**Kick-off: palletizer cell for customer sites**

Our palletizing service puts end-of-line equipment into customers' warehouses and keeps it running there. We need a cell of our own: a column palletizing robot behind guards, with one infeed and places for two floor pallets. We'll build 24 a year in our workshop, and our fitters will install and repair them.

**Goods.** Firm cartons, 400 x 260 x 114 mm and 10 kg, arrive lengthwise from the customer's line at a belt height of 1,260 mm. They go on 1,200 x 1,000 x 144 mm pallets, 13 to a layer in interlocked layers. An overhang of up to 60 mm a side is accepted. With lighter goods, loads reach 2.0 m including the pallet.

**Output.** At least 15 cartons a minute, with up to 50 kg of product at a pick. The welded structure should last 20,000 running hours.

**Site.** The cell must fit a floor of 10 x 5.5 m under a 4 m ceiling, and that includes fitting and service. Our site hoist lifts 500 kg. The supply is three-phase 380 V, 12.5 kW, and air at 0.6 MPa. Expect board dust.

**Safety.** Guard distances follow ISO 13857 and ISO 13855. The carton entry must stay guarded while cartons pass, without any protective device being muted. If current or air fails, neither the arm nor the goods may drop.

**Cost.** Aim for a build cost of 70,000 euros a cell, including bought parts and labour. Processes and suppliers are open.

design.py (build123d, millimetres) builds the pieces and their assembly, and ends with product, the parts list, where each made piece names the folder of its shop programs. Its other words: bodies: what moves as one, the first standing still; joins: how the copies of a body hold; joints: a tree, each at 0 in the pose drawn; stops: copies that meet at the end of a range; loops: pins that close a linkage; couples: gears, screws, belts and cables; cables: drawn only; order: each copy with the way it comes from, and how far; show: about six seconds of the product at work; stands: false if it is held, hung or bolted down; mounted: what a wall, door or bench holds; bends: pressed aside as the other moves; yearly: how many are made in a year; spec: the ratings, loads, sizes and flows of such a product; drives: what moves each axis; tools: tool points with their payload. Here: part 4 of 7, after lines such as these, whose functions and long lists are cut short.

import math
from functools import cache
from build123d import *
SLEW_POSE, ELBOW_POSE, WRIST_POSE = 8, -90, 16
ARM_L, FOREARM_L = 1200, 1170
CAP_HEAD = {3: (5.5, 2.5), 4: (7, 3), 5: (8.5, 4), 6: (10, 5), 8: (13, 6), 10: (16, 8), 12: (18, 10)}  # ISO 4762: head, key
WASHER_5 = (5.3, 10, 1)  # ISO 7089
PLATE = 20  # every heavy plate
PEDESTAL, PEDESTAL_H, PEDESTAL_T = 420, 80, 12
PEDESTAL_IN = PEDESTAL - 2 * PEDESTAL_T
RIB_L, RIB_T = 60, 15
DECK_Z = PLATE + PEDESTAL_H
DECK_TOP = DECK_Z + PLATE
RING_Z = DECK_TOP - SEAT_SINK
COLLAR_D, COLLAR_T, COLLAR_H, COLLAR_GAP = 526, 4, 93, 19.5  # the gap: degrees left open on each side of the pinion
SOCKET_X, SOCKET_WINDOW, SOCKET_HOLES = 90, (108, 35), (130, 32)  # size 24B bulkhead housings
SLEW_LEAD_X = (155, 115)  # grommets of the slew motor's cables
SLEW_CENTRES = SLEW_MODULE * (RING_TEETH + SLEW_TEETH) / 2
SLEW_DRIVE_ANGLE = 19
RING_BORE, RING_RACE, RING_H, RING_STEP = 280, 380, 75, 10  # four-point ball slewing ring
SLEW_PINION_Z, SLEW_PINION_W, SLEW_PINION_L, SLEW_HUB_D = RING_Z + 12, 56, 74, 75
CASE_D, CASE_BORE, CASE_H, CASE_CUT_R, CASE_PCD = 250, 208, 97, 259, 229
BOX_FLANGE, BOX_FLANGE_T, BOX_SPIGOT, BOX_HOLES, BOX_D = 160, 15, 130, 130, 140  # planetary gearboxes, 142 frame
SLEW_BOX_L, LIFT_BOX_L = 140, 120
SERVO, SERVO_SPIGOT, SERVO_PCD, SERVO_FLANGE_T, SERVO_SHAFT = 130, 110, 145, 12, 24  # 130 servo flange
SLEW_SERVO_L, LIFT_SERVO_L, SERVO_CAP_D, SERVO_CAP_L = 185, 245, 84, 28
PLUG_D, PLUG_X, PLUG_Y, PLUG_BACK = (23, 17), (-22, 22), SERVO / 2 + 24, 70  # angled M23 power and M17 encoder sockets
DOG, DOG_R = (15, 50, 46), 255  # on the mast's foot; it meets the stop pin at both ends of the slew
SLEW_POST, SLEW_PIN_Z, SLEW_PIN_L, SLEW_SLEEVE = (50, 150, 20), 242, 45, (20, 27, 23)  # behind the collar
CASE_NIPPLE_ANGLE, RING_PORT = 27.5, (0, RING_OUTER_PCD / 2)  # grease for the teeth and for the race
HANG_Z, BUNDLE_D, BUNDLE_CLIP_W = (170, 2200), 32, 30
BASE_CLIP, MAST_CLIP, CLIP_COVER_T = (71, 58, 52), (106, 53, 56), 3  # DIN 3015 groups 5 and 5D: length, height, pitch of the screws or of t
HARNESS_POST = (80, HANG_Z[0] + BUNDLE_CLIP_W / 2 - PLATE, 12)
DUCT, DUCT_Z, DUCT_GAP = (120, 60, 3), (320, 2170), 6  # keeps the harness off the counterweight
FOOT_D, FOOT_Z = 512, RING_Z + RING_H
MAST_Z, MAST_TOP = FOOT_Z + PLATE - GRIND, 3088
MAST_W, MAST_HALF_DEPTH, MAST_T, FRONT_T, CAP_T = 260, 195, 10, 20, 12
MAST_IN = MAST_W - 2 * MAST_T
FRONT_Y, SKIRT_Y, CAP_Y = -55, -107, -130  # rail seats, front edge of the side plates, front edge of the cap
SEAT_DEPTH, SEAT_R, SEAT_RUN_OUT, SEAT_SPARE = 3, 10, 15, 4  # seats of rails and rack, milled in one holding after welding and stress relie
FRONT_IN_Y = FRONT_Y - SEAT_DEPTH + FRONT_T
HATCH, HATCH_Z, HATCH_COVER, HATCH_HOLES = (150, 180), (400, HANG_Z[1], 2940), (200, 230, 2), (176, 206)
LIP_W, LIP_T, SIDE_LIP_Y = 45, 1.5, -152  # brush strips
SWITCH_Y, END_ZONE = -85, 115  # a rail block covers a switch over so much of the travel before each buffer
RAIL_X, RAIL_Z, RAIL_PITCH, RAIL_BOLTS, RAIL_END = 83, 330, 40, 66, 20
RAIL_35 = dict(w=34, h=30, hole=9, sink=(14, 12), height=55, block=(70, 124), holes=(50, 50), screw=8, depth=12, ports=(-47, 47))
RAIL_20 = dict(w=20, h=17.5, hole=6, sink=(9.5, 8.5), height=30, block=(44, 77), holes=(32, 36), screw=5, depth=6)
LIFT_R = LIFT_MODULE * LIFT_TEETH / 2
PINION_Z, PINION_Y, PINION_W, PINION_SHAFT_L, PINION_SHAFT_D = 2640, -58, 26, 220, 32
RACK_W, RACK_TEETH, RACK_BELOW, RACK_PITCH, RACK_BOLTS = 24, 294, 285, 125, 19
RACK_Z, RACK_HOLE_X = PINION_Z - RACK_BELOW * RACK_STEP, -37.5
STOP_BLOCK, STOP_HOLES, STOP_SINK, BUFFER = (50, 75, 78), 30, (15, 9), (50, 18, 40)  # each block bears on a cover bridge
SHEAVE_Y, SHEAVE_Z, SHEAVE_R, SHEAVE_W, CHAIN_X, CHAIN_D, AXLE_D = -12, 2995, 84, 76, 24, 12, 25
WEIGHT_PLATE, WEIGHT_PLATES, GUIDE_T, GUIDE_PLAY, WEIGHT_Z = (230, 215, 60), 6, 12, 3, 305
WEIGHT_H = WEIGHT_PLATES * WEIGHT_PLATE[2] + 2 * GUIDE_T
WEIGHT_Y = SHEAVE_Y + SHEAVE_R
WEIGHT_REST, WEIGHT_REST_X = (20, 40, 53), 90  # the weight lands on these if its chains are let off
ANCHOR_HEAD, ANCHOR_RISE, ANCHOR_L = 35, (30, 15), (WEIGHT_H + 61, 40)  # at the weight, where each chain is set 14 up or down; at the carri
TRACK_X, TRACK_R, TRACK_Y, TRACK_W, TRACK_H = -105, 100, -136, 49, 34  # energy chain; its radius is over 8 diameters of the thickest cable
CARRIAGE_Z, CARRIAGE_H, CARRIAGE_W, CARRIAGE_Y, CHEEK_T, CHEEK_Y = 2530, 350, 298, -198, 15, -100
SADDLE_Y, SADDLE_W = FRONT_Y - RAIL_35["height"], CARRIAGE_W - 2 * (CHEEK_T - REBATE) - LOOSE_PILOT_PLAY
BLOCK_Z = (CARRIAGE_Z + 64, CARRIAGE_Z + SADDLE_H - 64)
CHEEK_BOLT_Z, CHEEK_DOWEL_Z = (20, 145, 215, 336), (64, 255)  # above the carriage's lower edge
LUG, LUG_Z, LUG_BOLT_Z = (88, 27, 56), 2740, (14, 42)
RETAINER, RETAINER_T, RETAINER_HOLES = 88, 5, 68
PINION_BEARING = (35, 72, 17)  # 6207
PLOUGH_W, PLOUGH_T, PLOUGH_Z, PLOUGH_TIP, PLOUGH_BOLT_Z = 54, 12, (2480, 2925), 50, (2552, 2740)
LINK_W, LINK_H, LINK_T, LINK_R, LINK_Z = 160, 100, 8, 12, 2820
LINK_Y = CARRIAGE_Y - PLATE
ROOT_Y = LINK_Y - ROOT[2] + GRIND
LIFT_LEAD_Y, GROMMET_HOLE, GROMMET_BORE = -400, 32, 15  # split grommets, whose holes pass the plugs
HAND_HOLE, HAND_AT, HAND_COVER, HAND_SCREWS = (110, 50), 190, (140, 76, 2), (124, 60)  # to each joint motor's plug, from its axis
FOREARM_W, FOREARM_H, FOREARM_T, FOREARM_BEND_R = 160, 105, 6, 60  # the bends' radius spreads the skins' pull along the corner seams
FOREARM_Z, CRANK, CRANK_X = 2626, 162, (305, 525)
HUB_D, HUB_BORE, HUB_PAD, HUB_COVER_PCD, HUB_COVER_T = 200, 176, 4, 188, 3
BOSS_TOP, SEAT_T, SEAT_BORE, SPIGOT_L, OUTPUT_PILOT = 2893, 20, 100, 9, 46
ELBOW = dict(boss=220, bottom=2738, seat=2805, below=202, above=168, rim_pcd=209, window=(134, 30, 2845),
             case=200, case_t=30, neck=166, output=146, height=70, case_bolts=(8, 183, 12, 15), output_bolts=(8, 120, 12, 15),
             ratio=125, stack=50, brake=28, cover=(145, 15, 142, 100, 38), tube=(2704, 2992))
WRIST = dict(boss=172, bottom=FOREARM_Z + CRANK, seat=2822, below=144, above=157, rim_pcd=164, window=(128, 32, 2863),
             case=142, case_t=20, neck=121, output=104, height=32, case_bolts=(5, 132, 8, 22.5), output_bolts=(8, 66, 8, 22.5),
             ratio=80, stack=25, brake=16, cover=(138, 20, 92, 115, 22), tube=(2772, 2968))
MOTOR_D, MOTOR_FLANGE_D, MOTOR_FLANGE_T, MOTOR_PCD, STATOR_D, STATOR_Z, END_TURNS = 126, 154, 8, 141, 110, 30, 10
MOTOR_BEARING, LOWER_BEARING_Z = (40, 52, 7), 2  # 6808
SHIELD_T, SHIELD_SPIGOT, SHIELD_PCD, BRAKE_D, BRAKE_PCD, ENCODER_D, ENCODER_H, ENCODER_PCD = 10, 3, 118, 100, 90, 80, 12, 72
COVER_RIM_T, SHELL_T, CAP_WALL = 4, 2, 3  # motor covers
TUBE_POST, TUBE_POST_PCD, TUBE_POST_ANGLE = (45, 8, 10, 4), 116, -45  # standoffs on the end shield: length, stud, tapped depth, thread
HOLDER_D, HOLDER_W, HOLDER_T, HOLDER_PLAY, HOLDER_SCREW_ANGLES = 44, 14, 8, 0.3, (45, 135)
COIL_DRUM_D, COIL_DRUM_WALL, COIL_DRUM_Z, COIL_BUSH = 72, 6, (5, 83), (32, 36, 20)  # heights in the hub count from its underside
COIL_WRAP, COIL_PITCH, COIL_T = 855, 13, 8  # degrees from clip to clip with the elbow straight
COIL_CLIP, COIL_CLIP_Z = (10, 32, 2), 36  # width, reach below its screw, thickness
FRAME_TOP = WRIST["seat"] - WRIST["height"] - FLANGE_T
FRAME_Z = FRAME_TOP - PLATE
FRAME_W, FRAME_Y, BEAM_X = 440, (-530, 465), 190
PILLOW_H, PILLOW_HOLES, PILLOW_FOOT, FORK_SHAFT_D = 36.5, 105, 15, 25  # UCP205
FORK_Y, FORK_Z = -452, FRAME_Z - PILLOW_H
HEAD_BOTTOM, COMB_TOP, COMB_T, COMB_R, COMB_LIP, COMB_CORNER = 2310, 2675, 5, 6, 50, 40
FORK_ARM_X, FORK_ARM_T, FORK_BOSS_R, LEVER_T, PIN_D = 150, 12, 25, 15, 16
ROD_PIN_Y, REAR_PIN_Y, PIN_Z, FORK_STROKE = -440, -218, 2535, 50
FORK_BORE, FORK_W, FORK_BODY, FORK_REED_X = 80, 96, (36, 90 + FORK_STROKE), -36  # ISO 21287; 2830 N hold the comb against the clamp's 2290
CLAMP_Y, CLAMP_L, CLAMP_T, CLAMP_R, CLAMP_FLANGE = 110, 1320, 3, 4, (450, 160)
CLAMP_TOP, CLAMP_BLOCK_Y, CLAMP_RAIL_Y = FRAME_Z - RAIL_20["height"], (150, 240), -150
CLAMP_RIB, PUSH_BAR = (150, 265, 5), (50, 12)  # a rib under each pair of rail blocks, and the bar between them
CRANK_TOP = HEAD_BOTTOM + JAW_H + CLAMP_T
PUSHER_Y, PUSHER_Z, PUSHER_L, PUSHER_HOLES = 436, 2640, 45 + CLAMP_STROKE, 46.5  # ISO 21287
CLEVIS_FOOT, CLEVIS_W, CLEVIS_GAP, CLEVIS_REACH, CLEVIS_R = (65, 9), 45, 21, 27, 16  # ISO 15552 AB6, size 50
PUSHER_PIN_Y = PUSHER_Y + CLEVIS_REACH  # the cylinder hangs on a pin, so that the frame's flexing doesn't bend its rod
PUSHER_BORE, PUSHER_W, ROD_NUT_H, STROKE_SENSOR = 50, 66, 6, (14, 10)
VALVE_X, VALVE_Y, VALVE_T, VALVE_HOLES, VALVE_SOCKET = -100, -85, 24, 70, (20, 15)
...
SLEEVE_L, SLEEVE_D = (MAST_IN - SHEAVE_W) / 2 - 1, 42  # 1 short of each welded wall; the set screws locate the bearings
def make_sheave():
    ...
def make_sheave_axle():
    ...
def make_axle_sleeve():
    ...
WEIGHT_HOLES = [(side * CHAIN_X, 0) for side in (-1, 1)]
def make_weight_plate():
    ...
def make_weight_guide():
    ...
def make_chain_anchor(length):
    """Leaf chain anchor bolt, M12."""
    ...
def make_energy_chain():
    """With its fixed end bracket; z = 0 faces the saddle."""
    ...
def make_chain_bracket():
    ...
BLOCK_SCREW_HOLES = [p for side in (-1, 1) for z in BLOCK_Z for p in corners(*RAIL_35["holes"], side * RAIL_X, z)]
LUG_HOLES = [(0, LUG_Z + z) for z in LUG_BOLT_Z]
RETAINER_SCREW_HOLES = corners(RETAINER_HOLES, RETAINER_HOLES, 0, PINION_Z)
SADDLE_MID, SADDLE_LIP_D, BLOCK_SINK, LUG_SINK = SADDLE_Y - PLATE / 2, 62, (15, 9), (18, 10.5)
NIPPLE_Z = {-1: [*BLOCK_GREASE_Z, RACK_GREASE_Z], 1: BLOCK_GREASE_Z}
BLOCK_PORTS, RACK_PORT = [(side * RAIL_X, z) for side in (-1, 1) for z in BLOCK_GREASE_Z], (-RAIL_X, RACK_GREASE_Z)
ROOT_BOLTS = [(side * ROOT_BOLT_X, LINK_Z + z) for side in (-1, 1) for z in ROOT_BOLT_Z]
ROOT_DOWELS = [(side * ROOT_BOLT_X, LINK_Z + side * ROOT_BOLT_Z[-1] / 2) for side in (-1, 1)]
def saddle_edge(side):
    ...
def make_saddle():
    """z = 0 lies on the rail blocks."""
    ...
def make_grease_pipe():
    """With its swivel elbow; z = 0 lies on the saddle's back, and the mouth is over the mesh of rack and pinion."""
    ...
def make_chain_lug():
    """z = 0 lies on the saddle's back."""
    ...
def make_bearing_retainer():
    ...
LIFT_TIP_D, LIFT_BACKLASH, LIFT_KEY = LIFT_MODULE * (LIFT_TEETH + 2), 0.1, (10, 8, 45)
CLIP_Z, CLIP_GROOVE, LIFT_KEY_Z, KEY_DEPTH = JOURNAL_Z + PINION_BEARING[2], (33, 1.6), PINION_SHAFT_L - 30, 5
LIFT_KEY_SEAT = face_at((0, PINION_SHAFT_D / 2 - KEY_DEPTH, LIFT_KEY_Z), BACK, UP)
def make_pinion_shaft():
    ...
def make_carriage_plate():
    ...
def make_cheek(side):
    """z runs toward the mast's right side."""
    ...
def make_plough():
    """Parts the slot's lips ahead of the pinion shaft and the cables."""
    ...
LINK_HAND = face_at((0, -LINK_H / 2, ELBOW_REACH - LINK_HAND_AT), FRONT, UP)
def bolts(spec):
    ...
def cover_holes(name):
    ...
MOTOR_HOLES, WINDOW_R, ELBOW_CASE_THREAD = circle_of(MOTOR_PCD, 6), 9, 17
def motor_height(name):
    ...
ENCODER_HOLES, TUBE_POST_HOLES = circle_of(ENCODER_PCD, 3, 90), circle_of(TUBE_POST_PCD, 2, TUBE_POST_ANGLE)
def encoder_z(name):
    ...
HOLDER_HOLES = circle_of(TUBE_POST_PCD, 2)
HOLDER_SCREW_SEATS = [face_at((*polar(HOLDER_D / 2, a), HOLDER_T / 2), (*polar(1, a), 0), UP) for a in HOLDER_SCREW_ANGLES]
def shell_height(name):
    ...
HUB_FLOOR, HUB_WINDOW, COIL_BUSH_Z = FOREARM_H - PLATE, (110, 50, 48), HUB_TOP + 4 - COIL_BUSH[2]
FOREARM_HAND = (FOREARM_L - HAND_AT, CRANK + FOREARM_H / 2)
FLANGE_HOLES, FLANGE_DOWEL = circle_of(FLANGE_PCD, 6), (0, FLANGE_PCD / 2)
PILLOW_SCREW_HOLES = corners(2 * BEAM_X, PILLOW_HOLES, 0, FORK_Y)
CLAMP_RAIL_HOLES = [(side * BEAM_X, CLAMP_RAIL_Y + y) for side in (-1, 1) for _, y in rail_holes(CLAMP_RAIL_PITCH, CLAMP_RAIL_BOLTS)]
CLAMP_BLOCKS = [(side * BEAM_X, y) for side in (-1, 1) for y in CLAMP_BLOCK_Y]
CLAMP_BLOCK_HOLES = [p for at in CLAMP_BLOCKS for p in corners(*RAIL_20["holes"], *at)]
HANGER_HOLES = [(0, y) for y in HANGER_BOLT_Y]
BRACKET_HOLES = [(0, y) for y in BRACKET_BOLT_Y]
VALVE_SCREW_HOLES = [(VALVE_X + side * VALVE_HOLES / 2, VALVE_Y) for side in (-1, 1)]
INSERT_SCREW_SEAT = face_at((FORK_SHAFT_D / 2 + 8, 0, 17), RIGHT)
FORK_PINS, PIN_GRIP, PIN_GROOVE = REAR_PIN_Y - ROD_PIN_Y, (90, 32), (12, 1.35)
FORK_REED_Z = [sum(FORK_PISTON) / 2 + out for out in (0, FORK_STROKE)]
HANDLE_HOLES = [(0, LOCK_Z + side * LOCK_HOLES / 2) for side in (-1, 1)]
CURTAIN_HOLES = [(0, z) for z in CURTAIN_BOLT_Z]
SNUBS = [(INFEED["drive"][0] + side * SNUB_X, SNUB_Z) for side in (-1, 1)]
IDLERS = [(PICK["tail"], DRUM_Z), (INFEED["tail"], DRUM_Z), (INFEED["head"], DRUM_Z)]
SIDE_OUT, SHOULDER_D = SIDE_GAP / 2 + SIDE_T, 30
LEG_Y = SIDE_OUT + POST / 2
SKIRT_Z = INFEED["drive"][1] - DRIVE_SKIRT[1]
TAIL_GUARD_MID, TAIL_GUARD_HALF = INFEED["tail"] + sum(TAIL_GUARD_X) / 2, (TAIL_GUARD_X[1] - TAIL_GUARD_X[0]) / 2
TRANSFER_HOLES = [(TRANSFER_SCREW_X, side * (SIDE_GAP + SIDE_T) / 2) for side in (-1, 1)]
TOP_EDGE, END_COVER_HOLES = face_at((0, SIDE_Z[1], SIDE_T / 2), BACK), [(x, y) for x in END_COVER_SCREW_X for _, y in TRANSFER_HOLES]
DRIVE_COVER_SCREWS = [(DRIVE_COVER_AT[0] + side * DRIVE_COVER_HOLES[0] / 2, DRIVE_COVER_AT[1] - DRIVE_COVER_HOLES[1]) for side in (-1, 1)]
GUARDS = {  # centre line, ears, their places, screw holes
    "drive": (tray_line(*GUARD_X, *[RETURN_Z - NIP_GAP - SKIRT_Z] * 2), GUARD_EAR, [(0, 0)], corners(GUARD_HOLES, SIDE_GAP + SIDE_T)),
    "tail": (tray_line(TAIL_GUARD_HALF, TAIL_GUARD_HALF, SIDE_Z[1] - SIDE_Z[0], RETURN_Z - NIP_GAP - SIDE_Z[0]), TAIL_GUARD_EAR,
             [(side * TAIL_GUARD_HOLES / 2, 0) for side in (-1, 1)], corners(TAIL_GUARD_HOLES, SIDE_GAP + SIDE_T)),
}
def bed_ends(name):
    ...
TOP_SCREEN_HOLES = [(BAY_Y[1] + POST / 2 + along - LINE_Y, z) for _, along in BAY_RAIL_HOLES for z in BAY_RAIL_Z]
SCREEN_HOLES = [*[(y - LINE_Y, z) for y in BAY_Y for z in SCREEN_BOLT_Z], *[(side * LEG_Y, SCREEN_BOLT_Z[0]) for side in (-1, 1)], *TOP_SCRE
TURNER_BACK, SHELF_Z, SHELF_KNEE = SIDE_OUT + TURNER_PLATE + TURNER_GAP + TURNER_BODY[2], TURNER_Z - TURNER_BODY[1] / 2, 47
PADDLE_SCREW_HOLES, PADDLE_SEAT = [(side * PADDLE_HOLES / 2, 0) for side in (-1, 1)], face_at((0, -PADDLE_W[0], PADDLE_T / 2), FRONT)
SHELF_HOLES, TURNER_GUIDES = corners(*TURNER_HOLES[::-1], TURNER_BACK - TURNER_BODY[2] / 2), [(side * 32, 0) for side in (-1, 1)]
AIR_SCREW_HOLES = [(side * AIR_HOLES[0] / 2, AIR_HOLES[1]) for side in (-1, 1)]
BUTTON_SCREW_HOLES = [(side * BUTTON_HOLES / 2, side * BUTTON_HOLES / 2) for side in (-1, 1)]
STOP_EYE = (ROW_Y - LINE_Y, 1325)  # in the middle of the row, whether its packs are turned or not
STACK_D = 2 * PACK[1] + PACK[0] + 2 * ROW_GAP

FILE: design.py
def make_stack():
    """Each layer is two rows of five and a row of three, turned half round on the one below."""
    w, length, h = PACK
    gap, turns = (ROW * w - 3 * length) / 2, [(k * h, (-1) ** (k + 1)) for k in range(LAYERS)]
    with BuildPart() as stack:
        Box(ROW * w, STACK_D, LAYERS * h, align=LOW)
        with Locations(*[(side * (length + gap) / 2, way * (STACK_D - w) / 2, z) for z, way in turns for side in (-1, 1)]):
            Box(gap, w, h, align=LOW, mode=Mode.SUBTRACT)
        with Locations(*[(0, way * (n * (length + ROW_GAP) - (STACK_D + ROW_GAP) / 2), z) for z, way in turns for n in (1, 2)]):
            Box(ROW * w, ROW_GAP, h, align=LOW, mode=Mode.SUBTRACT)
    return stack.part


EYEBOLTS = corners(CABINET[0] - 80, CABINET[1] - 80)


def make_plinth():
    d, w, _ = CABINET
    with BuildPart() as plinth:
        block(25 - d / 2, d / 2 - 5, 3 - w / 2, w / 2 - 3, 0, PLINTH_H)
    return plinth.part

def make_cabinet():
    """The doors face -x, away from the fence."""
    (d, w, h), t = CABINET, CABINET_WALL
    with BuildPart() as cabinet:
        block(20 - d / 2, d / 2, -w / 2, w / 2, PLINTH_H, h)
        for side in (-1, 1):
            block(-d / 2, 20 - d / 2, side * w / 4 - w / 4 + 2, side * w / 4 + w / 4 - 2, PLINTH_H + 3, h - 3)
        block(-d / 2 - 18, -d / 2, 20, 55, 1080, 1260)  # handle
        block(-135, 155, -w / 2 - 14, -w / 2, h - 400, h - 110)  # filter fan
        with Locations(*[(10, -w / 2 - 14, h - 375 + 30 * k) for k in range(9)]):
            Box(250, 12, 10, mode=Mode.SUBTRACT)
        block(t - d / 2, d / 2 - t, t - w / 2, w / 2 - t, PLINTH_H + t, h - t, Mode.SUBTRACT)
        with Locations((d / 2 - t - TERMINALS[0] / 2, 0, TERMINAL_Z)):
            Box(*TERMINALS)  # terminal strip
        with Locations(face_at((GLAND_AT[0], w / 2, GLAND_AT[1]), BACK)):
            Cylinder(12, GLAND_L, align=LOW)  # twin gland for the locks' leads
        counterbore(EYEBOLTS + [TOWER_AT], 12, top(h), t)
        counterbore([(0, 0)], 22, STOP_BUTTON_SEAT, t)
    return cabinet.part


STOP_BUTTON_SEAT = face_at((-CABINET[0] / 2, *STOP_BUTTON_AT), LEFT)


@cache
def make_eyebolt():
    with BuildPart() as bolt:
        revolve(half_section([(0, -20), (12, -20, 1), (12, 0), (30, 0), (30, 8, 3), (0, 8)]), Axis.Z)
        with Locations(Pos(0, 0, 29) * Rot(90, 0, 0)):
            Torus(21, 6)
    return bolt.part


@cache
def make_stop_button():
    with BuildPart() as button:
        revolve(half_section([(0, -18), (22, -18), (22, 0), (30, 0), (30, 14), (22, 14), (22, 22), (40, 22), (40, 34, 5), (0, 34)]), Axis.Z)
    return button.part


TOWER_POLE, LAMP_D, LAMP_H = 260, 50, 48


def make_tower_pole():
    with BuildPart() as pole:
        revolve(half_section([(0, -20), (12, -20), (12, 0), (54, 0), (54, 12, 6), (18, 12), (18, TOWER_POLE - 40), (LAMP_D, TOWER_POLE - 30),
                              (LAMP_D, TOWER_POLE), (0, TOWER_POLE)]), Axis.Z)
    return pole.part


@cache
def make_lamp():
    with BuildPart() as lamp:
        revolve(half_section([(0, 0), (LAMP_D, 0, 1), (LAMP_D, LAMP_H, 1), (0, LAMP_H)]), Axis.Z)
    return lamp.part


# ================================================================ Where everything sits


def front(y):
    """x across, y up, z toward the front."""
    return face_at((0, y, 0), FRONT).location


def rear(y):
    """As front, but z points back."""
    return front(y) * Rot(0, 180, 0)


def right(x):
    """x along +y, y up, z toward +x."""
    return face_at((x, 0, 0), RIGHT).location


def left(x):
    return right(x) * Rot(0, 180, 0)


def level(z):
    return Pos(0, 0, z)


def below(z):
    return Pos(0, 0, z) * Rot(0, 180, 0)


def spots(frame, points):
    return [frame * Pos(*p) for p in points]


def mirrored(frame, points):
    """spots for rear, left and below, whose x runs the other way."""
    return [frame * Pos(-x, y) for x, y in points]


WORLD = Location()
MAST = Rot(0, 0, SLEW_POSE)
SLEW_DRIVE = Rot(0, 0, SLEW_DRIVE_ANGLE) * Pos(SLEW_CENTRES, 0, 0)
SLEW_BOX = SLEW_DRIVE * level(RING_Z + CASE_H)
SLEW_MOTOR = SLEW_BOX * level(SLEW_BOX_L)
WALL = front(-PEDESTAL_IN / 2) * Pos(0, PLATE)
SOCKET_WALL, GROMMET_WALL = Rot(0, 0, -90) * WALL, Rot(0, 0, 90) * WALL
STOP_PIN = rear(COLLAR_D / 2) * Pos(0, SLEW_PIN_Z)
RAIL_FACE = MAST * front(FRONT_Y)
BASE_CLIP_AT, MAST_CLIP_AT = rear(-BASE_CLIP[1] / 2) * Pos(0, HANG_Z[0]), MAST * rear(FRONT_IN_Y) * Pos(*MAST_CLIP_HOLE)
SHEAVE_AT = MAST * right(0) * Pos(SHEAVE_Y, SHEAVE_Z)
WEIGHT = MAST * Pos(0, WEIGHT_Y, WEIGHT_Z)
SADDLE = MAST * front(SADDLE_Y)
LIFT_PINION = MAST * front(PINION_Y) * Pos(0, PINION_Z)
LIFT_BOX = MAST * front(LINK_Y) * Pos(0, PINION_Z)
LIFT_MOTOR = LIFT_BOX * level(LIFT_BOX_L)
LINK = MAST * front(ROOT_Y) * Pos(0, LINK_Z)
SERVOS = [(SLEW_MOTOR, SLEW_SERVO_L), (LIFT_MOTOR, LIFT_SERVO_L)]
ELBOW_AT = MAST * Pos(0, -ARM_L, 0)
FOREARM = ELBOW_AT * Rot(0, 0, ELBOW_POSE - 90)
HUB = FOREARM * Rot(0, 0, -90)
HAND_HOLES = [LINK * LINK_HAND.location, FOREARM * front(-FOREARM_W / 2) * Pos(0, FOREARM_Z) * Pos(*FOREARM_HAND)]
WRIST_AT = FOREARM * Pos(FOREARM_L, 0, 0) * Rot(0, 0, 90)
HEAD = WRIST_AT * Rot(0, 0, 90 + WRIST_POSE)
ELBOW_SEAT, WRIST_SEAT = ELBOW_AT * level(ELBOW["seat"]), WRIST_AT * level(WRIST["seat"])
ELBOW_MOTOR, WRIST_MOTOR = ELBOW_SEAT * level(SEAT_T), WRIST_SEAT * level(SEAT_T)
ELBOW_H, WRIST_H = motor_height("elbow"), motor_height("wrist")
HOLDER = ELBOW_MOTOR * Rot(0, 0, TUBE_POST_ANGLE) * level(ELBOW_H + SHIELD_T + TUBE_POST[0])
UNION = WRIST_AT * Rot(0, 0, TUBE_POST_ANGLE) * level(WRIST["tube"][1])
COIL_END, COIL_SWEEP = HUB * level(FOREARM_Z), COIL_WRAP + ELBOW_POSE
COIL_START = COIL_END * Rot(0, 0, -COIL_SWEEP)
COIL_CLIPS = [COIL_START * right(COIL_DRUM_D / 2) * Pos(0, COIL_CLIP_Z), COIL_END * left(math.sqrt(HUB_BORE ** 2 - COIL_CLIP[0] ** 2) / 2) * Pos(0, COIL_CLIP_Z)]
JAWS = HEAD * Rot(0, 0, 90) * level(HEAD_BOTTOM)
VALVES = HEAD * Pos(VALVE_X, VALVE_Y, FRAME_Z)
FORK_CYLINDER = HEAD * front(REAR_PIN_Y) * Pos(0, PIN_Z)
PUSHER = HEAD * front(PUSHER_Y) * Pos(0, PUSHER_Z)
PUSHER_PIN = HEAD * right(0) * Pos(PUSHER_PIN_Y, PUSHER_Z)
STOPS = [RAIL_FACE * Pos(side * RAIL_X, z, SEAT_DEPTH) * Rot(0, 0, turn) for z, turn in zip(STOP_Z, (0, 180)) for side in (-1, 1)]
SLEEVES = [SHEAVE_AT * Rot(0, turn, 0) * level(SHEAVE_W / 2) for turn in (0, 180)]
PILLOWS = [HEAD * Pos(0, FORK_Y, FORK_Z) * side for side in (right(BEAM_X), left(-BEAM_X))]
PINS = [HEAD * right(grip / 2) * Pos(y, PIN_Z) for grip, y in zip(PIN_GRIP, (REAR_PIN_Y, ROD_PIN_Y))]

# The fence runs anticlockwise from the front left post. A bay's x runs along the fence from its post's face, y is up, z is out of the cell.
LONG_SIDE = [WIDE, WIDE, WIDE, SHORT]
DOOR_BAY = WIDE - POST
FENCE = [(0, LONG_SIDE), (90, [NARROW, DOOR_BAY, NARROW, DOOR_BAY, NARROW]), (180, LONG_SIDE[::-1]), (270, [WIDE, WIDE, WIDE])]


def fence_bays():
    at = Vector(FENCE_X, FENCE_Y)
    for angle, widths in FENCE:
        for width in widths:
            yield Pos(at) * Rot(0, 0, angle), width
            at += Vector(*polar(width + POST, angle))


BAYS = list(fence_bays())
OPEN_BAY = len(BAYS) - 2  # the infeed passes here
BAY_POSTS = [post for post, _ in BAYS[OPEN_BAY:]]
CURTAINS = [right(BAY_X) * Pos(y, 0) for y in BAY_Y]
TOP_SCREEN_X = BAY_X - BAY_RAIL - TOP_SCREEN_T
DOOR_BAYS = [k for k, (_, width) in enumerate(BAYS) if width == DOOR_BAY]
TALL = [k + i for k in DOOR_BAYS for i in (0, 1)]
POSTS, DOOR_POSTS = [post for k, (post, _) in enumerate(BAYS[:OPEN_BAY]) if k not in TALL], [BAYS[k][0] for k in TALL]
PANELS = [(post * front(0) * Pos(POST / 2, 0), width) for k, (post, width) in enumerate(BAYS) if k not in (*DOOR_BAYS, OPEN_BAY)]
HINGE_LINES = [BAYS[k][0] * Pos(0, -(POST + FRAME) / 2) for k in DOOR_BAYS]
DOORS = [line * front(0) * Pos(DOOR_GAP, 0) for line in HINGE_LINES]
LOCK_PLATES = [BAYS[k + 1][0] * front(LOCK_PLATE[2] - POST / 2) * Pos(POST / 2, LOCK_Z) for k in DOOR_BAYS]
LOCKS = [plate * Pos(LOCK_PLATE[0] / 2, 0, LOCK_PLATE[2]) for plate in LOCK_PLATES]
HANDLES = [door * Pos(WIDE - FRAME / 2, LOCK_Z, FRAME / 2) for door in DOORS]
UPRIGHT, LEVEL = Rot(-90, 0, 0), Rot(0, 90, 0)


def panel_rails(frame, low, high):
    return [frame * Pos(FRAME, z) * LEVEL for z in (low + FRAME / 2, MID_RAIL_Z, low + high - FRAME / 2)]


def panels_of(width):
    return [frame for frame, w in PANELS if w == width]


LINE = Pos(0, LINE_Y, 0)
NEAR, FAR = LINE * front(-SIDE_OUT), LINE * rear(SIDE_OUT)
LEGS = {name: [LINE * Pos(x, side * LEG_Y) for x in c["legs"] for side in (-1, 1)] for name, c in CONVEYOR.items()}
FEET = [*POSTS, *BAY_POSTS, *DOOR_POSTS, *LEGS["pick"], *LEGS["infeed"]]
DRIVES = [c["drive"] for c in CONVEYOR.values()]
SPAN = {name: c["legs"][1] - c["legs"][0] - POST for name, c in CONVEYOR.items()}
JACKS = [LINE * Pos(c["tail"], side * (SIDE_OUT + JACK_LUG[0] / 2), DRUM_Z) * LEVEL for c in CONVEYOR.values() for side in (-1, 1)]
NIP_GUARD, TAIL_GUARD = LINE * Pos(INFEED["drive"][0], 0, SKIRT_Z), LINE * Pos(TAIL_GUARD_MID, 0, SIDE_Z[0])
PICK_STAYS = {"Pick side-1": [(NEAR, x) for x in PICK_STAY_X]}
STAYS = {"Infeed side-1": [(NEAR, x) for x in ENTRY_STAY_X + HOOD_STAY_X], "Infeed side-2": [(FAR, -x) for x in HOOD_STAY_X]}
# Eyes look over the far guides: at the entry, the turner and the row's fifth pack.
EYE_STAYS = {"Pick side-2": [(FAR, -COUNT_EYE_X)], "Infeed side-2": [(FAR, -x) for x in ENTRY_STAY_X]}
TURNER = LINE * front(TURNER_BACK) * Pos(TURNER_X, TURNER_Z)
PADDLE = LINE * Pos(TURNER_X, SIDE_OUT, TURNER_Z - PADDLE_T / 2)
HOOD_SEATS = [side * Pos(sign * x, HOOD_BOLT_Z, STAY[1]) for side, sign in ((NEAR, 1), (FAR, -1)) for x in HOOD_STAY_X]
BED_Z = BELT_Z - BELT_T - BED_T
BED_HALVES = [LINE * Pos(0, y, BED_Z) for y in (-SIDE_GAP / 2, BED_SLOT / 2)]
AIR_BOARD, BUTTON = NEAR * Pos(*AIR_AT), NEAR * Pos(BUTTON_X, BUTTON_Z[1])
ROW_STOP = LINE * right(ROW_END)
CABINET_FOOT = Pos(*CABINET_AT)
TOWER = CABINET_FOOT * Pos(*TOWER_AT, CABINET[2])


def cross_braces(name):
    return [LINE * front(SIDE_OUT) * Pos(x, z) for x in CONVEYOR[name]["legs"] for z in BRACE_Z]


def long_braces(name):
    return [LINE * Pos(x + POST / 2, side * LEG_Y, z) * LEVEL for x in CONVEYOR[name]["legs"][:-1] for side in (-1, 1) for z in BRACE_Z]


def bearers(name):
    (x0, x1), count = bed_ends(name), BEARERS[name]
    first, last = x0 + BEARER[0], x1 - BEARER[0] - BEARER[1]
    return [LINE * right(first + (last - first) * k / (count - 1)) * Pos(0, BED_Z) for k in range(count)]


def on_sides(stays, y, z=0):
    return [side * Pos(x, y, z) for places in stays.values() for side, x in places]


AT = {  # places of the pieces that have several copies
    "Pedestal wall": [Rot(0, 0, turn) * WALL for turn in (0, 180)],
    "Pedestal rib": [Rot(0, 0, 45 + 90 * k) * front(RIB_T / 2) * Pos(RIB_START, PLATE) for k in range(4)],
    "Base socket": spots(SOCKET_WALL * level(PEDESTAL_T), [(side * SOCKET_X, PEDESTAL_H / 2) for side in (-1, 1)]),
    "Socket screw": spots(SOCKET_WALL * level(PEDESTAL_T + 5), SOCKET_SCREW_HOLES),
    "Base grommet": spots(GROMMET_WALL, [(x, PEDESTAL_H / 2) for x in SLEW_LEAD_X]),
    "Base clip screw": spots(BASE_CLIP_AT * level(BASE_CLIP[1] + CLIP_COVER_T), BASE_CLIP_HOLES),
    "Inner ring screw": spots(level(FOOT_Z - RING_STEP - 13), RING_INNER_HOLES),
    "Gear case screw": spots(SLEW_BOX, CASE_HOLES),
    "Slew gearbox screw": spots(SLEW_BOX * level(BOX_FLANGE_T), corners(BOX_HOLES, BOX_HOLES)),
    "Slew motor screw": spots(SLEW_MOTOR * level(SERVO_FLANGE_T), circle_of(SERVO_PCD, 4, 45)),
    "Foot screw": spots(MAST * level(MAST_Z), RING_OUTER_HOLES),
    "Cover bridge": [MAST * level(z) for z in (MAST_Z, MAST_TOP - PLATE)],
    "Weight rest": spots(MAST * level(MAST_Z), [(side * WEIGHT_REST_X, WEIGHT_Y) for side in (-1, 1)]),
    "Cap screw": spots(MAST * level(MAST_TOP + CAP_T), CAP_HOLES),
    "Hatch cover": spots(MAST * rear(MAST_HALF_DEPTH), [(0, z) for z in HATCH_Z]),
    "Hatch screw": mirrored(MAST * rear(MAST_HALF_DEPTH + HATCH_COVER[2]), HATCH_SCREW_HOLES),
    "Front cover screw": spots(MAST * front(-MAST_HALF_DEPTH), COVER_HOLES),
    "Slot lip": [MAST * rear(COVER_IN_Y), MAST * front(COVER_IN_Y + LIP_T)],
    "Side lip": [MAST * right(x) for x in (-MAST_W / 2 - LIP_T, MAST_W / 2)],
    "Lift rail": spots(RAIL_FACE, [(side * RAIL_X, RAIL_Z) for side in (-1, 1)]),
    "Rail screw": spots(RAIL_FACE * level(RAIL_35["h"] - RAIL_35["sink"][1]), RAIL_HOLES),
    "Rack screw": spots(RAIL_FACE * level(RACK_W - 7), RACK_HOLES),
    "Stop block": STOPS,
    "Stop screw": spots(RAIL_FACE * level(SEAT_DEPTH + STOP_BLOCK[1] - STOP_SINK[1]), STOP_SCREW_HOLES),
    "Buffer": [stop * BUFFER_SEAT.location for stop in STOPS],
    "Limit switch": mirrored(MAST * left(-MAST_W / 2), [(SWITCH_Y, z) for z in SWITCH_Z]),
    "Fixed end screw": mirrored(MAST * left(-MAST_W / 2), TRACK_FIXED_HOLES),
    "Axle sleeve": SLEEVES,
    "Sleeve screw": [sleeve * face_at((0, AXLE_D / 2 + 9.99, SLEEVE_L / 2), BACK).location for sleeve in SLEEVES],
    "Sheave bearing inner": [SHEAVE_AT * level(z) for z in (-SHEAVE_W / 2, SHEAVE_SEAT)],
    "Sheave bearing outer": [SHEAVE_AT * level(z) for z in (-SHEAVE_W / 2, SHEAVE_SEAT)],
    "Weight plate": [WEIGHT * level(GUIDE_T + k * WEIGHT_PLATE[2]) for k in range(WEIGHT_PLATES)],
    "Weight guide": [WEIGHT * level(z) for z in (0, WEIGHT_H - GUIDE_T)],
    "Weight anchor": spots(WEIGHT * level(WEIGHT_H + ANCHOR_RISE[0]), WEIGHT_HOLES),
    "Weight washer": spots(WEIGHT * below(0), WEIGHT_HOLES) + spots(WEIGHT * level(WEIGHT_H), WEIGHT_HOLES),
    "Weight nut": spots(WEIGHT * below(-2.5), WEIGHT_HOLES),
    "Setting nut": spots(WEIGHT * level(WEIGHT_H + 2.5), WEIGHT_HOLES),
    "Lift block": spots(RAIL_FACE, [(side * RAIL_X, z) for side in (-1, 1) for z in BLOCK_Z]),
    "Block screw": spots(SADDLE * level(PLATE - BLOCK_SINK[1]), BLOCK_SCREW_HOLES),
    "Lug screw": spots(SADDLE * level(PLATE - LUG_SINK[1]), LUG_HOLES),
    "Carriage anchor": spots(MAST * Pos(0, SHEAVE_Y - SHEAVE_R, LUG_Z + LUG[2] + ANCHOR_RISE[1]), WEIGHT_HOLES),
    "Anchor nut": spots(MAST * Pos(0, SHEAVE_Y - SHEAVE_R, LUG_Z + LUG[2]), WEIGHT_HOLES),
    "Saddle nipple": [SADDLE * Pos(0, CARRIAGE_Z) * saddle_edge(side).location * Pos(z, 0) for side, heights in NIPPLE_Z.items() for z in heights],
    "Moving end screw": spots(MAST * front(TRACK_Y), TRACK_MOVING_HOLES),
    "Retainer screw": mirrored(MAST * rear(SADDLE_Y + RETAINER_T), RETAINER_SCREW_HOLES),
    "Left cheek screw": mirrored(MAST * left(-CARRIAGE_W / 2), [(SADDLE_MID, CARRIAGE_Z + z) for z in CHEEK_BOLT_Z]),
    "Right cheek screw": spots(MAST * right(CARRIAGE_W / 2), [(SADDLE_MID, CARRIAGE_Z + z) for z in CHEEK_BOLT_Z]),
    "Cheek dowel": [MAST * Pos(0, SADDLE_MID, CARRIAGE_Z + z) * side for side in (left(-CARRIAGE_W / 2), right(CARRIAGE_W / 2)) for z in CHEEK_DOWEL_Z],
    "Plough screw": spots(MAST * rear(CARRIAGE_Y + PLOUGH_T), [(0, z) for z in PLOUGH_BOLT_Z]),
    "Root screw": spots(MAST * front(ROOT_Y), ROOT_BOLTS),
    "Root dowel": spots(MAST * front(LINK_Y + 15), ROOT_DOWELS),
    "Link grommet": spots(MAST * level(LINK_Z - LINK_H / 2), [(x, LIFT_LEAD_Y) for x in PLUG_X]),
    "Hand cover": HAND_HOLES,
    "Hand cover screw": [screw for hole in HAND_HOLES for screw in spots(hole * level(HAND_COVER[2]), corners(*HAND_SCREWS))],
    "Lift gearbox screw": spots(LIFT_BOX * level(BOX_FLANGE_T), corners(BOX_HOLES, BOX_HOLES)),
    "Lift motor screw": spots(LIFT_MOTOR * level(SERVO_FLANGE_T), circle_of(SERVO_PCD, 4, 45)),
    "Power plug": [motor * receptacle(length, 0).location for motor, length in SERVOS],
    "Encoder plug": [motor * receptacle(length, 1).location for motor, length in SERVOS],
    "Elbow reducer screw": mirrored(ELBOW_SEAT * below(-ELBOW["case_t"]), bolts(ELBOW["case_bolts"])),
    "Elbow motor screw": spots(ELBOW_MOTOR * level(MOTOR_FLANGE_T), MOTOR_HOLES),
    "Elbow bearing outer": [ELBOW_MOTOR * level(z) for z in (LOWER_BEARING_Z, ELBOW_H - SHIELD_SPIGOT)],
    "Elbow bearing inner": [ELBOW_MOTOR * level(z) for z in (LOWER_BEARING_Z, ELBOW_H - SHIELD_SPIGOT)],
    "Elbow shield screw": spots(ELBOW_MOTOR * level(ELBOW_H + SHIELD_T), circle_of(SHIELD_PCD, 4)),
    "Elbow brake screw": spots(ELBOW_MOTOR * level(encoder_z("elbow")), circle_of(BRAKE_PCD, 4)),
    "Elbow encoder screw": spots(ELBOW_MOTOR * level(encoder_z("elbow") + ENCODER_H), ENCODER_HOLES),

    "Holder standoff": spots(HOLDER * level(-TUBE_POST[0]), HOLDER_HOLES),
    "Holder screw": spots(HOLDER * level(HOLDER_T), HOLDER_HOLES),
    "Tube set screw": [HOLDER * seat.location * level(-0.01) for seat in HOLDER_SCREW_SEATS],
    "Elbow cover shell": [ELBOW_AT * Rot(0, 0, turn) * level(BOSS_TOP + COVER_RIM_T + shell_height("elbow") / 2) for turn in (90, 270)],
    "Elbow cover screw": spots(ELBOW_AT * level(BOSS_TOP + COVER_RIM_T), cover_holes("elbow")),
    "Hub screw": mirrored(HUB * below(FOREARM_Z + HUB_FLOOR), bolts(ELBOW["output_bolts"])),
    "Coil clip": COIL_CLIPS,
    "Coil clip screw": [clip * level(COIL_CLIP[2]) for clip in COIL_CLIPS],
    "Hub cover screw": mirrored(HUB * below(FOREARM_Z - HUB_COVER_T), circle_of(HUB_COVER_PCD, 4, 45)),
    "Wrist reducer screw": mirrored(WRIST_SEAT * below(-WRIST["case_t"]), bolts(WRIST["case_bolts"])),
    "Wrist motor screw": spots(WRIST_MOTOR * level(MOTOR_FLANGE_T), MOTOR_HOLES),
    "Wrist bearing outer": [WRIST_MOTOR * level(z) for z in (LOWER_BEARING_Z, WRIST_H - SHIELD_SPIGOT)],
    "Wrist bearing inner": [WRIST_MOTOR * level(z) for z in (LOWER_BEARING_Z, WRIST_H - SHIELD_SPIGOT)],
    "Wrist shield screw": spots(WRIST_MOTOR * level(WRIST_H + SHIELD_T), circle_of(SHIELD_PCD, 4)),
    "Wrist brake screw": spots(WRIST_MOTOR * level(encoder_z("wrist")), circle_of(BRAKE_PCD, 4)),
    "Wrist encoder screw": spots(WRIST_MOTOR * level(encoder_z("wrist") + ENCODER_H), ENCODER_HOLES),
    "Wrist cover shell": [WRIST_AT * Rot(0, 0, turn) * level(BOSS_TOP + COVER_RIM_T + shell_height("wrist") / 2) for turn in (90, 270)],
    "Wrist cover screw": spots(WRIST_AT * level(BOSS_TOP + COVER_RIM_T), cover_holes("wrist")),
    "Flange screw": mirrored(HEAD * below(FRAME_TOP), bolts(WRIST["output_bolts"])),
    "Head screw": mirrored(HEAD * below(FRAME_Z), FLANGE_HOLES),
    "Pillow block": PILLOWS,
    "Pillow insert": PILLOWS,
    "Insert screw": [pillow * INSERT_SCREW_SEAT.location for pillow in PILLOWS],
    "Pillow screw": mirrored(HEAD * below(FRAME_Z - PILLOW_FOOT), PILLOW_SCREW_HOLES),
    "Hanger screw": spots(HEAD * level(FRAME_TOP), HANGER_HOLES),
    "Fork reed switch": [FORK_CYLINDER * face_at((FORK_REED_X, FORK_W / 2, z), BACK).location for z in FORK_REED_Z],
    "Fork arm": [HEAD * right(side * FORK_ARM_X - FORK_ARM_T / 2) * Pos(FORK_Y, FORK_Z) for side in (-1, 1)],
    "Clamp rail": spots(HEAD * below(FRAME_Z), [(side * BEAM_X, CLAMP_RAIL_Y) for side in (-1, 1)]),
    "Clamp rail screw": mirrored(HEAD * below(FRAME_Z - RAIL_20["h"] + RAIL_20["sink"][1]), CLAMP_RAIL_HOLES),
    "Bracket screw": spots(HEAD * level(FRAME_TOP), BRACKET_HOLES),
    "Cylinder screw": spots(PUSHER * below(-CLEVIS_FOOT[1]), corners(PUSHER_HOLES, PUSHER_HOLES)),
    "Valve screw": mirrored(HEAD * below(FRAME_Z - VALVE_T), VALVE_SCREW_HOLES),
    "Clamp block": mirrored(HEAD * below(FRAME_Z), CLAMP_BLOCKS),
    "Clamp rib": [HEAD * right(side * BEAM_X - CLAMP_RIB[2] / 2) * Pos(CLAMP_Y + CLAMP_T, CLAMP_TOP - CLAMP_T) for side in (-1, 1)],
    "Jaw gusset": [HEAD * right(side * BEAM_X - CLAMP_RIB[2] / 2) * Pos(CLAMP_Y, CRANK_TOP) for side in (-1, 1)],
    "Clamp screw": mirrored(HEAD * below(CLAMP_TOP - CLAMP_T), CLAMP_BLOCK_HOLES),
    "Rod nut": [PUSHER * level(PUSHER_Y - CLAMP_Y + z) for z in (-CLAMP_T - PUSH_BAR[1] - ROD_NUT_H, 0)],
    "Foot plate": FEET,
    "Fence post": [post * level(FOOT_T) for post in POSTS],
    "Bay post": [post * level(FOOT_T) for post in BAY_POSTS],
    "Bay rail": [BAY_POSTS[0] * Pos(POST / 2, (POST - BAY_RAIL) / 2, z) * LEVEL for z in BAY_RAIL_Z],
    "Screen washer": spots(LINE * right(BAY_X + SCREEN_T), SCREEN_HOLES),
    "Screen screw": spots(LINE * right(BAY_X + SCREEN_T + WASHER_5[2]), SCREEN_HOLES),
    "Top screen washer": mirrored(LINE * left(TOP_SCREEN_X), TOP_SCREEN_HOLES),
    "Top screen screw": mirrored(LINE * left(TOP_SCREEN_X - WASHER_5[2]), TOP_SCREEN_HOLES),
    "Door post": [post * level(FOOT_T) for post in DOOR_POSTS],
    "Tube plug": [foot * level(z) for feet, z in ((POSTS + BAY_POSTS, POST_H), (DOOR_POSTS, DOOR_POST_H), (LEGS["pick"] + LEGS["infeed"], LEG_TOP)) for foot in feet],
    "Panel stile": [frame * Pos(x, PANEL_Z) * UPRIGHT * Rot(0, 0, turn) for frame, w in PANELS for x, turn in ((FRAME / 2, 0), (w - FRAME / 2, 180))],
    "Wide rail": [rail for frame in panels_of(WIDE) for rail in panel_rails(frame, PANEL_Z, PANEL_H)],
    "Wide mesh": [frame * Pos(0, PANEL_Z, FRAME / 2) for frame in panels_of(WIDE)],
    "Short rail": [rail for frame in panels_of(SHORT) for rail in panel_rails(frame, PANEL_Z, PANEL_H)],
    "Short mesh": [frame * Pos(0, PANEL_Z, FRAME / 2) for frame in panels_of(SHORT)],
    "Narrow rail": [rail for frame in panels_of(NARROW) for rail in panel_rails(frame, PANEL_Z, PANEL_H)],
    "Narrow mesh": [frame * Pos(0, PANEL_Z, FRAME / 2) for frame in panels_of(NARROW)],
    "Panel screw": [frame * Pos(x, z) * Rot(0, turn, 0) for frame, w in PANELS for x, turn in ((FRAME_T, 90), (w - FRAME_T, -90)) for z in PANEL_BOLT_Z],
    "Door header": [BAYS[k][0] * Pos(POST / 2, 0, DOOR_POST_H - HEADER) * LEVEL for k in DOOR_BAYS],
    "Hinge leaf": [line * level(z) for line in HINGE_LINES for z in HINGE_Z],
    "Lock plate": LOCK_PLATES,
    "Door lock": LOCKS,
    "Lock screw": [lock * Pos(0, side * LOCK_HOLES / 2, 40) for lock in LOCKS for side in (-1, 1)],
    "Door stop button": [lock * Pos(*DOOR_BUTTON_AT, 40) for lock in LOCKS],
    "Hinge stile": [door * Pos(FRAME / 2, DOOR_Z) * UPRIGHT for door in DOORS],
    "Lock stile": [door * Pos(WIDE - FRAME / 2, DOOR_Z) * UPRIGHT for door in DOORS],
    "Door rail": [rail for door in DOORS for rail in panel_rails(door, DOOR_Z, DOOR_H)],
    "Door mesh": [door * Pos(0, DOOR_Z, FRAME / 2) for door in DOORS],
    "Hinge eye": [line * level(z) for line in HINGE_LINES for z in HINGE_Z],
    "Door handle": HANDLES,
    "Rivet nut": [nut for handle in HANDLES for nut in spots(handle, above(LOCK_Z, HANDLE_HOLES))],
    "Handle screw": [handle * Pos(0, side * LOCK_HOLES / 2, WIRE + 46) for handle in HANDLES for side in (-1, 1)],
    "Escape lever": [handle * Pos(*ESCAPE_AT, WIRE + 1) for handle in HANDLES],
    "Curtain screw": [screw for bar in CURTAINS for screw in spots(bar * level(CURTAIN), CURTAIN_HOLES)],
    "Pick leg": [leg * level(FOOT_T) for leg in LEGS["pick"]],
    "Infeed leg": [leg * level(FOOT_T) * Rot(0, 0, -90) for leg in LEGS["infeed"]],
    "Pick bed": BED_HALVES,
    "Infeed bed": BED_HALVES,
    "Pick bearer": bearers("pick"),
    "Infeed bearer": bearers("infeed"),
    "Pick cross brace": cross_braces("pick"),
    "Pick long brace": long_braces("pick"),
    "Pick side": [LINE * front(y) for y in (-SIDE_GAP / 2, SIDE_OUT)],
    "Infeed cross brace": cross_braces("infeed"),
    "Infeed long brace": long_braces("infeed"),
    "Infeed side": [LINE * front(y) for y in (-SIDE_GAP / 2, SIDE_OUT)],
    "Gearmotor output": spots(NEAR, DRIVES),
    "Drive drum": spots(LINE * front(0), DRIVES),
    "Flange bearing": mirrored(FAR, DRIVES),
    "Flange insert": mirrored(FAR, DRIVES),
    "Gearmotor bolt": spots(NEAR * level(14), [p for at in DRIVES for p in corners(DRIVE_HOLES, DRIVE_HOLES, *at)]),
    "Bearing bolt": mirrored(FAR * level(14), [p for at in DRIVES for p in corners(DRIVE_HOLES, DRIVE_HOLES, *at)]),
    "End roller": spots(LINE * front(0), IDLERS),
    "End roller axle": spots(LINE * front(0), IDLERS),
    "Snub roller": spots(LINE * front(0), SNUBS),
    "Snub roller axle": spots(LINE * front(0), SNUBS),
    "Near roller bolt": spots(NEAR, IDLERS + SNUBS),
    "Far roller bolt": mirrored(FAR, IDLERS + SNUBS),
    "Jack lug": [jack * level(JACK_X) for jack in JACKS],
    "Jack screw": [jack * level(CAP_HEAD[10][0] / 2 + JACK_L) for jack in JACKS],
    "Guard screw": mirrored(NIP_GUARD * below(-GUARD_T), GUARDS["drive"][3]) + mirrored(TAIL_GUARD * below(-GUARD_T), GUARDS["tail"][3]),
    "Transfer screw": spots(LINE * level(BELT_Z), TRANSFER_HOLES),
    "Cover spacer": spots(LINE * level(SIDE_Z[1]), END_COVER_HOLES),
    "End cover screw": spots(LINE * level(SIDE_Z[1] + COVER_SPACER[2] + END_COVER_T), END_COVER_HOLES),
    "Drive cover screw": spots(NEAR * level(DRIVE_COVER[2]), DRIVE_COVER_SCREWS),
    "Pick stay": on_sides(PICK_STAYS, STAY_Z),
    "Guide stay": on_sides(STAYS, STAY_Z),
    "Eye stay": on_sides(EYE_STAYS, STAY_Z),
    "Standoff": spots(NEAR * level(-STANDOFF_L), [(x, GUIDE_Z) for x in PICK_STAY_X]),
    "Near guide screw": spots(NEAR * level(STAY[1]), [(x, GUIDE_Z) for x in PICK_STAY_X + ENTRY_STAY_X + HOOD_STAY_X]),
    "Far guide screw": mirrored(FAR * level(STAY[1]), [(x, GUIDE_Z) for x in ENTRY_STAY_X + HOOD_STAY_X]),
    "Hood standoff": HOOD_SEATS,
    "Hood washer": [seat * level(HOOD_STANDOFF[0] + SCREEN_T) for seat in HOOD_SEATS],
    "Hood screw": [seat * level(HOOD_STANDOFF[0] + SCREEN_T + WASHER_5[2]) for seat in HOOD_SEATS],
    "Paddle bush": spots(PADDLE * PADDLE_SEAT.location, PADDLE_SCREW_HOLES),
    "Paddle screw": spots(PADDLE * PADDLE_SEAT.location, PADDLE_SCREW_HOLES),
    "Funnel screw": spots(NEAR, [(x, GUIDE_Z) for x in FUNNEL_SCREW_X]),
    "Turner screw": mirrored(LINE * below(SHELF_Z - STAY[1]), [(TURNER_X + x, y) for y, x in SHELF_HOLES]),
    "Air unit screw": spots(AIR_BOARD * level(AIR_PLATE[2] + 4), AIR_SCREW_HOLES),
    "Button box screw": spots(BUTTON * level(STAY[1] + BUTTON_BOX[1]), BUTTON_SCREW_HOLES),
    "Photo eye": [ROW_STOP * Pos(*STOP_EYE, ROW_STOP_BAR[1]), *on_sides(EYE_STAYS, EYE_Z, STAY[1])],
    "Pack": [*[Pos(ROW_END - (k + 0.5) * (PACK[0] + PACK_GAP), ROW_Y, BELT_Z) for k in range(ROW)], *[Pos(x, ROW_Y, BELT_Z) * Rot(0, 0, 90) for x in INFEED_PACKS]],
    "Pallet": spots(WORLD, PALLETS),
    "Eyebolt": spots(CABINET_FOOT * level(CABINET[2]), EYEBOLTS),
}

if __name__ == "__main__":
    assembly = Compound(children=[
        # Base and slew drive
        WORLD * make_base_plate(),  # Base plate-1
        *[place * make_pedestal_wall() for place in AT["Pedestal wall"]],  # Pedestal wall
        SOCKET_WALL * make_pedestal_wall("sockets"),  # Socket wall-1
        GROMMET_WALL * make_pedestal_wall("grommets"),  # Grommet wall-1
        *[place * make_pedestal_rib() for place in AT["Pedestal rib"]],  # Pedestal rib
        BASE_CLIP_AT * Pos(0, PLATE - HANG_Z[0], -HARNESS_POST[2]) * make_harness_post(),  # Harness post-1
        level(DECK_Z) * make_deck(),  # Deck-1
        Rot(0, 0, SLEW_DRIVE_ANGLE) * level(DECK_TOP) * make_collar(),  # Collar-1
        rear(COLLAR_D / 2) * Pos(0, DECK_TOP) * make_slew_post(),  # Slew post-1
        STOP_PIN * level(SLEW_POST[2]) * make_hex_bolt(SLEW_SLEEVE[0], SLEW_PIN_L),  # Stop pin-1
        STOP_PIN * level(-SLEW_SLEEVE[2]) * make_ring(*SLEW_SLEEVE),  # Stop sleeve-1
        *[place * make_base_socket() for place in AT["Base socket"]],  # Base socket
        *[place * make_cap_screw(4, 16) for place in AT["Socket screw"]],  # Socket screw
        SOCKET_WALL * Pos(*EARTH_HOLE, PEDESTAL_T) * make_cap_screw(6, 12),  # Earth screw-1
        *[place * make_grommet(PEDESTAL_T) for place in AT["Base grommet"]],  # Base grommet
        BASE_CLIP_AT * make_bundle_clip(BASE_CLIP, [(0, 0)], BASE_CLIP_HOLES, 6),  # Base cable clip-1
        *[place * make_cap_screw(6, 70) for place in AT["Base clip screw"]],  # Base clip screw
        level(RING_Z) * make_slewing_ring_inner(),  # Slewing ring inner-1
        MAST * level(RING_Z) * make_slewing_ring_outer(),  # Slewing ring outer-1
        *[place * make_cap_screw(12, 70) for place in AT["Inner ring screw"]],  # Inner ring screw
        SLEW_DRIVE * level(RING_Z) * make_gear_case(),  # Gear case-1
        SLEW_DRIVE * level(RING_Z) * CASE_NIPPLE_SEAT.location * make_grease_nipple(),  # Case nipple-1
        *[place * make_cap_screw(10, 110) for place in AT["Gear case screw"]],  # Gear case screw
        SLEW_BOX * make_gearbox_case(SLEW_BOX_L),  # Slew gearbox-1
        SLEW_BOX * make_slew_output(),  # Slew gearbox output-1
        SLEW_MOTOR * make_gearbox_input(),  # Slew gearbox input-1
        *[place * make_cap_screw(10, 30) for place in AT["Slew gearbox screw"]],  # Slew gearbox screw
        SLEW_DRIVE * level(SLEW_PINION_Z) * make_slew_pinion(),  # Slew pinion-1
        SLEW_DRIVE * level(SLEW_PINION_Z - 6) * make_end_washer(),  # End washer-1
        SLEW_DRIVE * below(SLEW_PINION_Z - 6) * make_hex_bolt(12, 30),  # Pinion bolt-1
        SLEW_MOTOR * make_servo_case(SLEW_SERVO_L),  # Slew motor-1
        SLEW_MOTOR * make_servo_rotor(SLEW_SERVO_L),  # Slew motor rotor-1
        *[place * make_cap_screw(8, 25) for place in AT["Slew motor screw"]],  # Slew motor screw
        # Mast
        MAST * level(FOOT_Z) * make_mast_foot(),  # Mast foot-1
        *[place * make_cap_screw(12, 45) for place in AT["Foot screw"]],  # Foot screw
        MAST * Pos(*RING_PORT, MAST_Z) * make_grease_nipple(),  # Ring nipple-1
        MAST * Pos(0, DOG[1] / 2 - DOG_R, MAST_Z) * make_bar(*DOG),  # Slew dog-1
        *[place * make_bar(*WEIGHT_REST) for place in AT["Weight rest"]],  # Weight rest

        RAIL_FACE * Pos(0, MAST_Z, SEAT_DEPTH - FRONT_T) * make_mast_front(),  # Mast front-1
        MAST * Pos(0, FRONT_IN_Y + DUCT[1], DUCT_Z[0]) * Rot(0, 0, 180) * make_harness_duct(),  # Harness duct-1
        MAST * front(MAST_HALF_DEPTH) * Pos(0, MAST_Z) * make_mast_back(),  # Mast back-1
        MAST * right(MAST_IN / 2) * Pos(0, MAST_Z) * make_mast_side(),  # Mast right side-1
        MAST * right(-MAST_W / 2) * Pos(0, MAST_Z) * make_mast_side(switches=True),  # Mast left side-1
        *[place * make_cover_bridge() for place in AT["Cover bridge"]],  # Cover bridge
        MAST * level(MAST_TOP) * make_mast_cap(),  # Mast cap-1
        *[place * make_button_screw(5, 20) for place in AT["Cap screw"]],  # Cap screw
        *[place * make_hatch_cover() for place in AT["Hatch cover"]],  # Hatch cover
        *[place * make_button_screw(5, 10) for place in AT["Hatch screw"]],  # Hatch screw
        MAST * Pos(-MAST_W / 2, -MAST_HALF_DEPTH, MAST_Z) * make_front_cover(-1),  # Left front cover-1
        MAST * Pos(MAST_W / 2, -MAST_HALF_DEPTH, MAST_Z) * make_front_cover(1),  # Right front cover-1
        *[place * make_button_screw(6, 16) for place in AT["Front cover screw"]],  # Front cover screw
        *[place * make_slot_lip() for place in AT["Slot lip"]],  # Slot lip
        *[place * make_side_lip() for place in AT["Side lip"]],  # Side lip
        *[place * make_rail(35, RAIL_PITCH, RAIL_BOLTS) for place in AT["Lift rail"]],  # Lift rail
        *[place * make_cap_screw(8, 30) for place in AT["Rail screw"]],  # Rail screw
        RAIL_FACE * Pos(-LIFT_R, RACK_Z) * make_rack(),  # Rack-1
        *[place * make_cap_screw(6, 30) for place in AT["Rack screw"]],  # Rack screw
        *[place * make_stop_block() for place in AT["Stop block"]],  # Stop block
        *[place * make_cap_screw(8, 80) for place in AT["Stop screw"]],  # Stop screw
        *[place * make_buffer() for place in AT["Buffer"]],  # Buffer
        *[place * make_limit_switch() for place in AT["Limit switch"]],  # Limit switch
        MAST * right(-MAST_W / 2) * Pos(*SWITCH_LEAD) * make_grommet(MAST_T),  # Mast grommet-1
        MAST_CLIP_AT * make_bundle_clip(MAST_CLIP, MAST_CLIP_SEATS, [(0, 0)], 8),  # Mast cable clip-1
        MAST_CLIP_AT * level(MAST_CLIP[1] + CLIP_COVER_T) * make_hex_bolt(8, 70),  # Mast clip bolt-1
        MAST * front(TRACK_Y) * make_energy_chain(),  # Energy chain-1
        *[place * make_button_screw(4, 12) for place in AT["Fixed end screw"]],  # Fixed end screw
        # Counterweight
        SHEAVE_AT * make_sheave_axle(),  # Sheave axle-1
        *[place * make_axle_sleeve() for place in AT["Axle sleeve"]],  # Axle sleeve
        *[place * make_set_screw(8, 10) for place in AT["Sleeve screw"]],  # Sleeve screw
        *[place * make_inner_ring(*SHEAVE_BEARING) for place in AT["Sheave bearing inner"]],  # Sheave bearing inner
        *[place * make_outer_ring(*SHEAVE_BEARING) for place in AT["Sheave bearing outer"]],  # Sheave bearing outer
        SHEAVE_AT * make_sheave(),  # Sheave-1
        *[place * make_weight_plate() for place in AT["Weight plate"]],  # Weight plate
        *[place * make_weight_guide() for place in AT["Weight guide"]],  # Weight guide
        *[place * make_chain_anchor(ANCHOR_L[0]) for place in AT["Weight anchor"]],  # Weight anchor
        *[place * make_ring(13, 24, 2.5) for place in AT["Weight washer"]],  # Weight washer
        *[place * make_lock_nut(12, 10.8) for place in AT["Weight nut"]],  # Weight nut
        *[place * make_nut(12, 10.8) for place in AT["Setting nut"]],  # Setting nut
        # Carriage, lift drive and first link
        *[place * make_rail_block(35) for place in AT["Lift block"]],  # Lift block
        SADDLE * Pos(0, CARRIAGE_Z) * make_saddle(),  # Saddle-1
        *[place * make_cap_screw(8, 20) for place in AT["Block screw"]],  # Block screw
        SADDLE * Pos(0, LUG_Z) * make_chain_lug(),  # Chain lug-1
        *[place * make_cap_screw(10, 30) for place in AT["Lug screw"]],  # Lug screw
        *[place * make_chain_anchor(ANCHOR_L[1]) for place in AT["Carriage anchor"]],  # Carriage anchor
        *[place * make_nut(12, 10.8) for place in AT["Anchor nut"]],  # Anchor nut
        *[place * make_grease_nipple() for place in AT["Saddle nipple"]],  # Saddle nipple
        SADDLE * Pos(0, CARRIAGE_Z) * Pos(*RACK_PORT) * make_grease_pipe(),  # Grease pipe-1
        MAST * front(TRACK_Y) * make_chain_bracket(),  # Energy chain bracket-1
        *[place * make_cap_screw(5, 16) for place in AT["Moving end screw"]],  # Moving end screw
        SADDLE * Pos(0, PINION_Z) * make_outer_ring(*PINION_BEARING),  # Pinion bearing outer-1
        SADDLE * Pos(0, PINION_Z) * make_inner_ring(*PINION_BEARING),  # Pinion bearing inner-1
        SADDLE * Pos(0, PINION_Z, -RETAINER_T) * make_bearing_retainer(),  # Bearing retainer-1
        *[place * make_cap_screw(5, 16) for place in AT["Retainer screw"]],  # Retainer screw
        LIFT_PINION * make_pinion_shaft(),  # Pinion shaft-1
        LIFT_PINION * level(CLIP_Z) * make_clip(CLIP_GROOVE[0], 41, 1.5),  # Pinion circlip-1
        LIFT_PINION * LIFT_KEY_SEAT.location * make_key(*LIFT_KEY),  # Lift key-1
        MAST * front(CARRIAGE_Y) * Pos(0, CARRIAGE_Z) * make_carriage_plate(),  # Carriage plate-1
        MAST * right(-CARRIAGE_W / 2) * Pos(0, CARRIAGE_Z) * make_cheek(-1),  # Left cheek-1
        MAST * right(CARRIAGE_W / 2 - CHEEK_T) * Pos(0, CARRIAGE_Z) * make_cheek(1),  # Right cheek-1
        *[place * make_cap_screw(10, 30) for place in AT["Left cheek screw"]],  # Left cheek screw
        *[place * make_cap_screw(10, 30) for place in AT["Right cheek screw"]],  # Right cheek screw
        *[place * make_pull_dowel(10, 30) for place in AT["Cheek dowel"]],  # Cheek dowel
        MAST * front(CARRIAGE_Y + PLOUGH_T) * Pos(0, CARRIAGE_Z) * make_plough(),  # Plough-1
        *[place * make_button_screw(5, 25) for place in AT["Plough screw"]],  # Plough screw
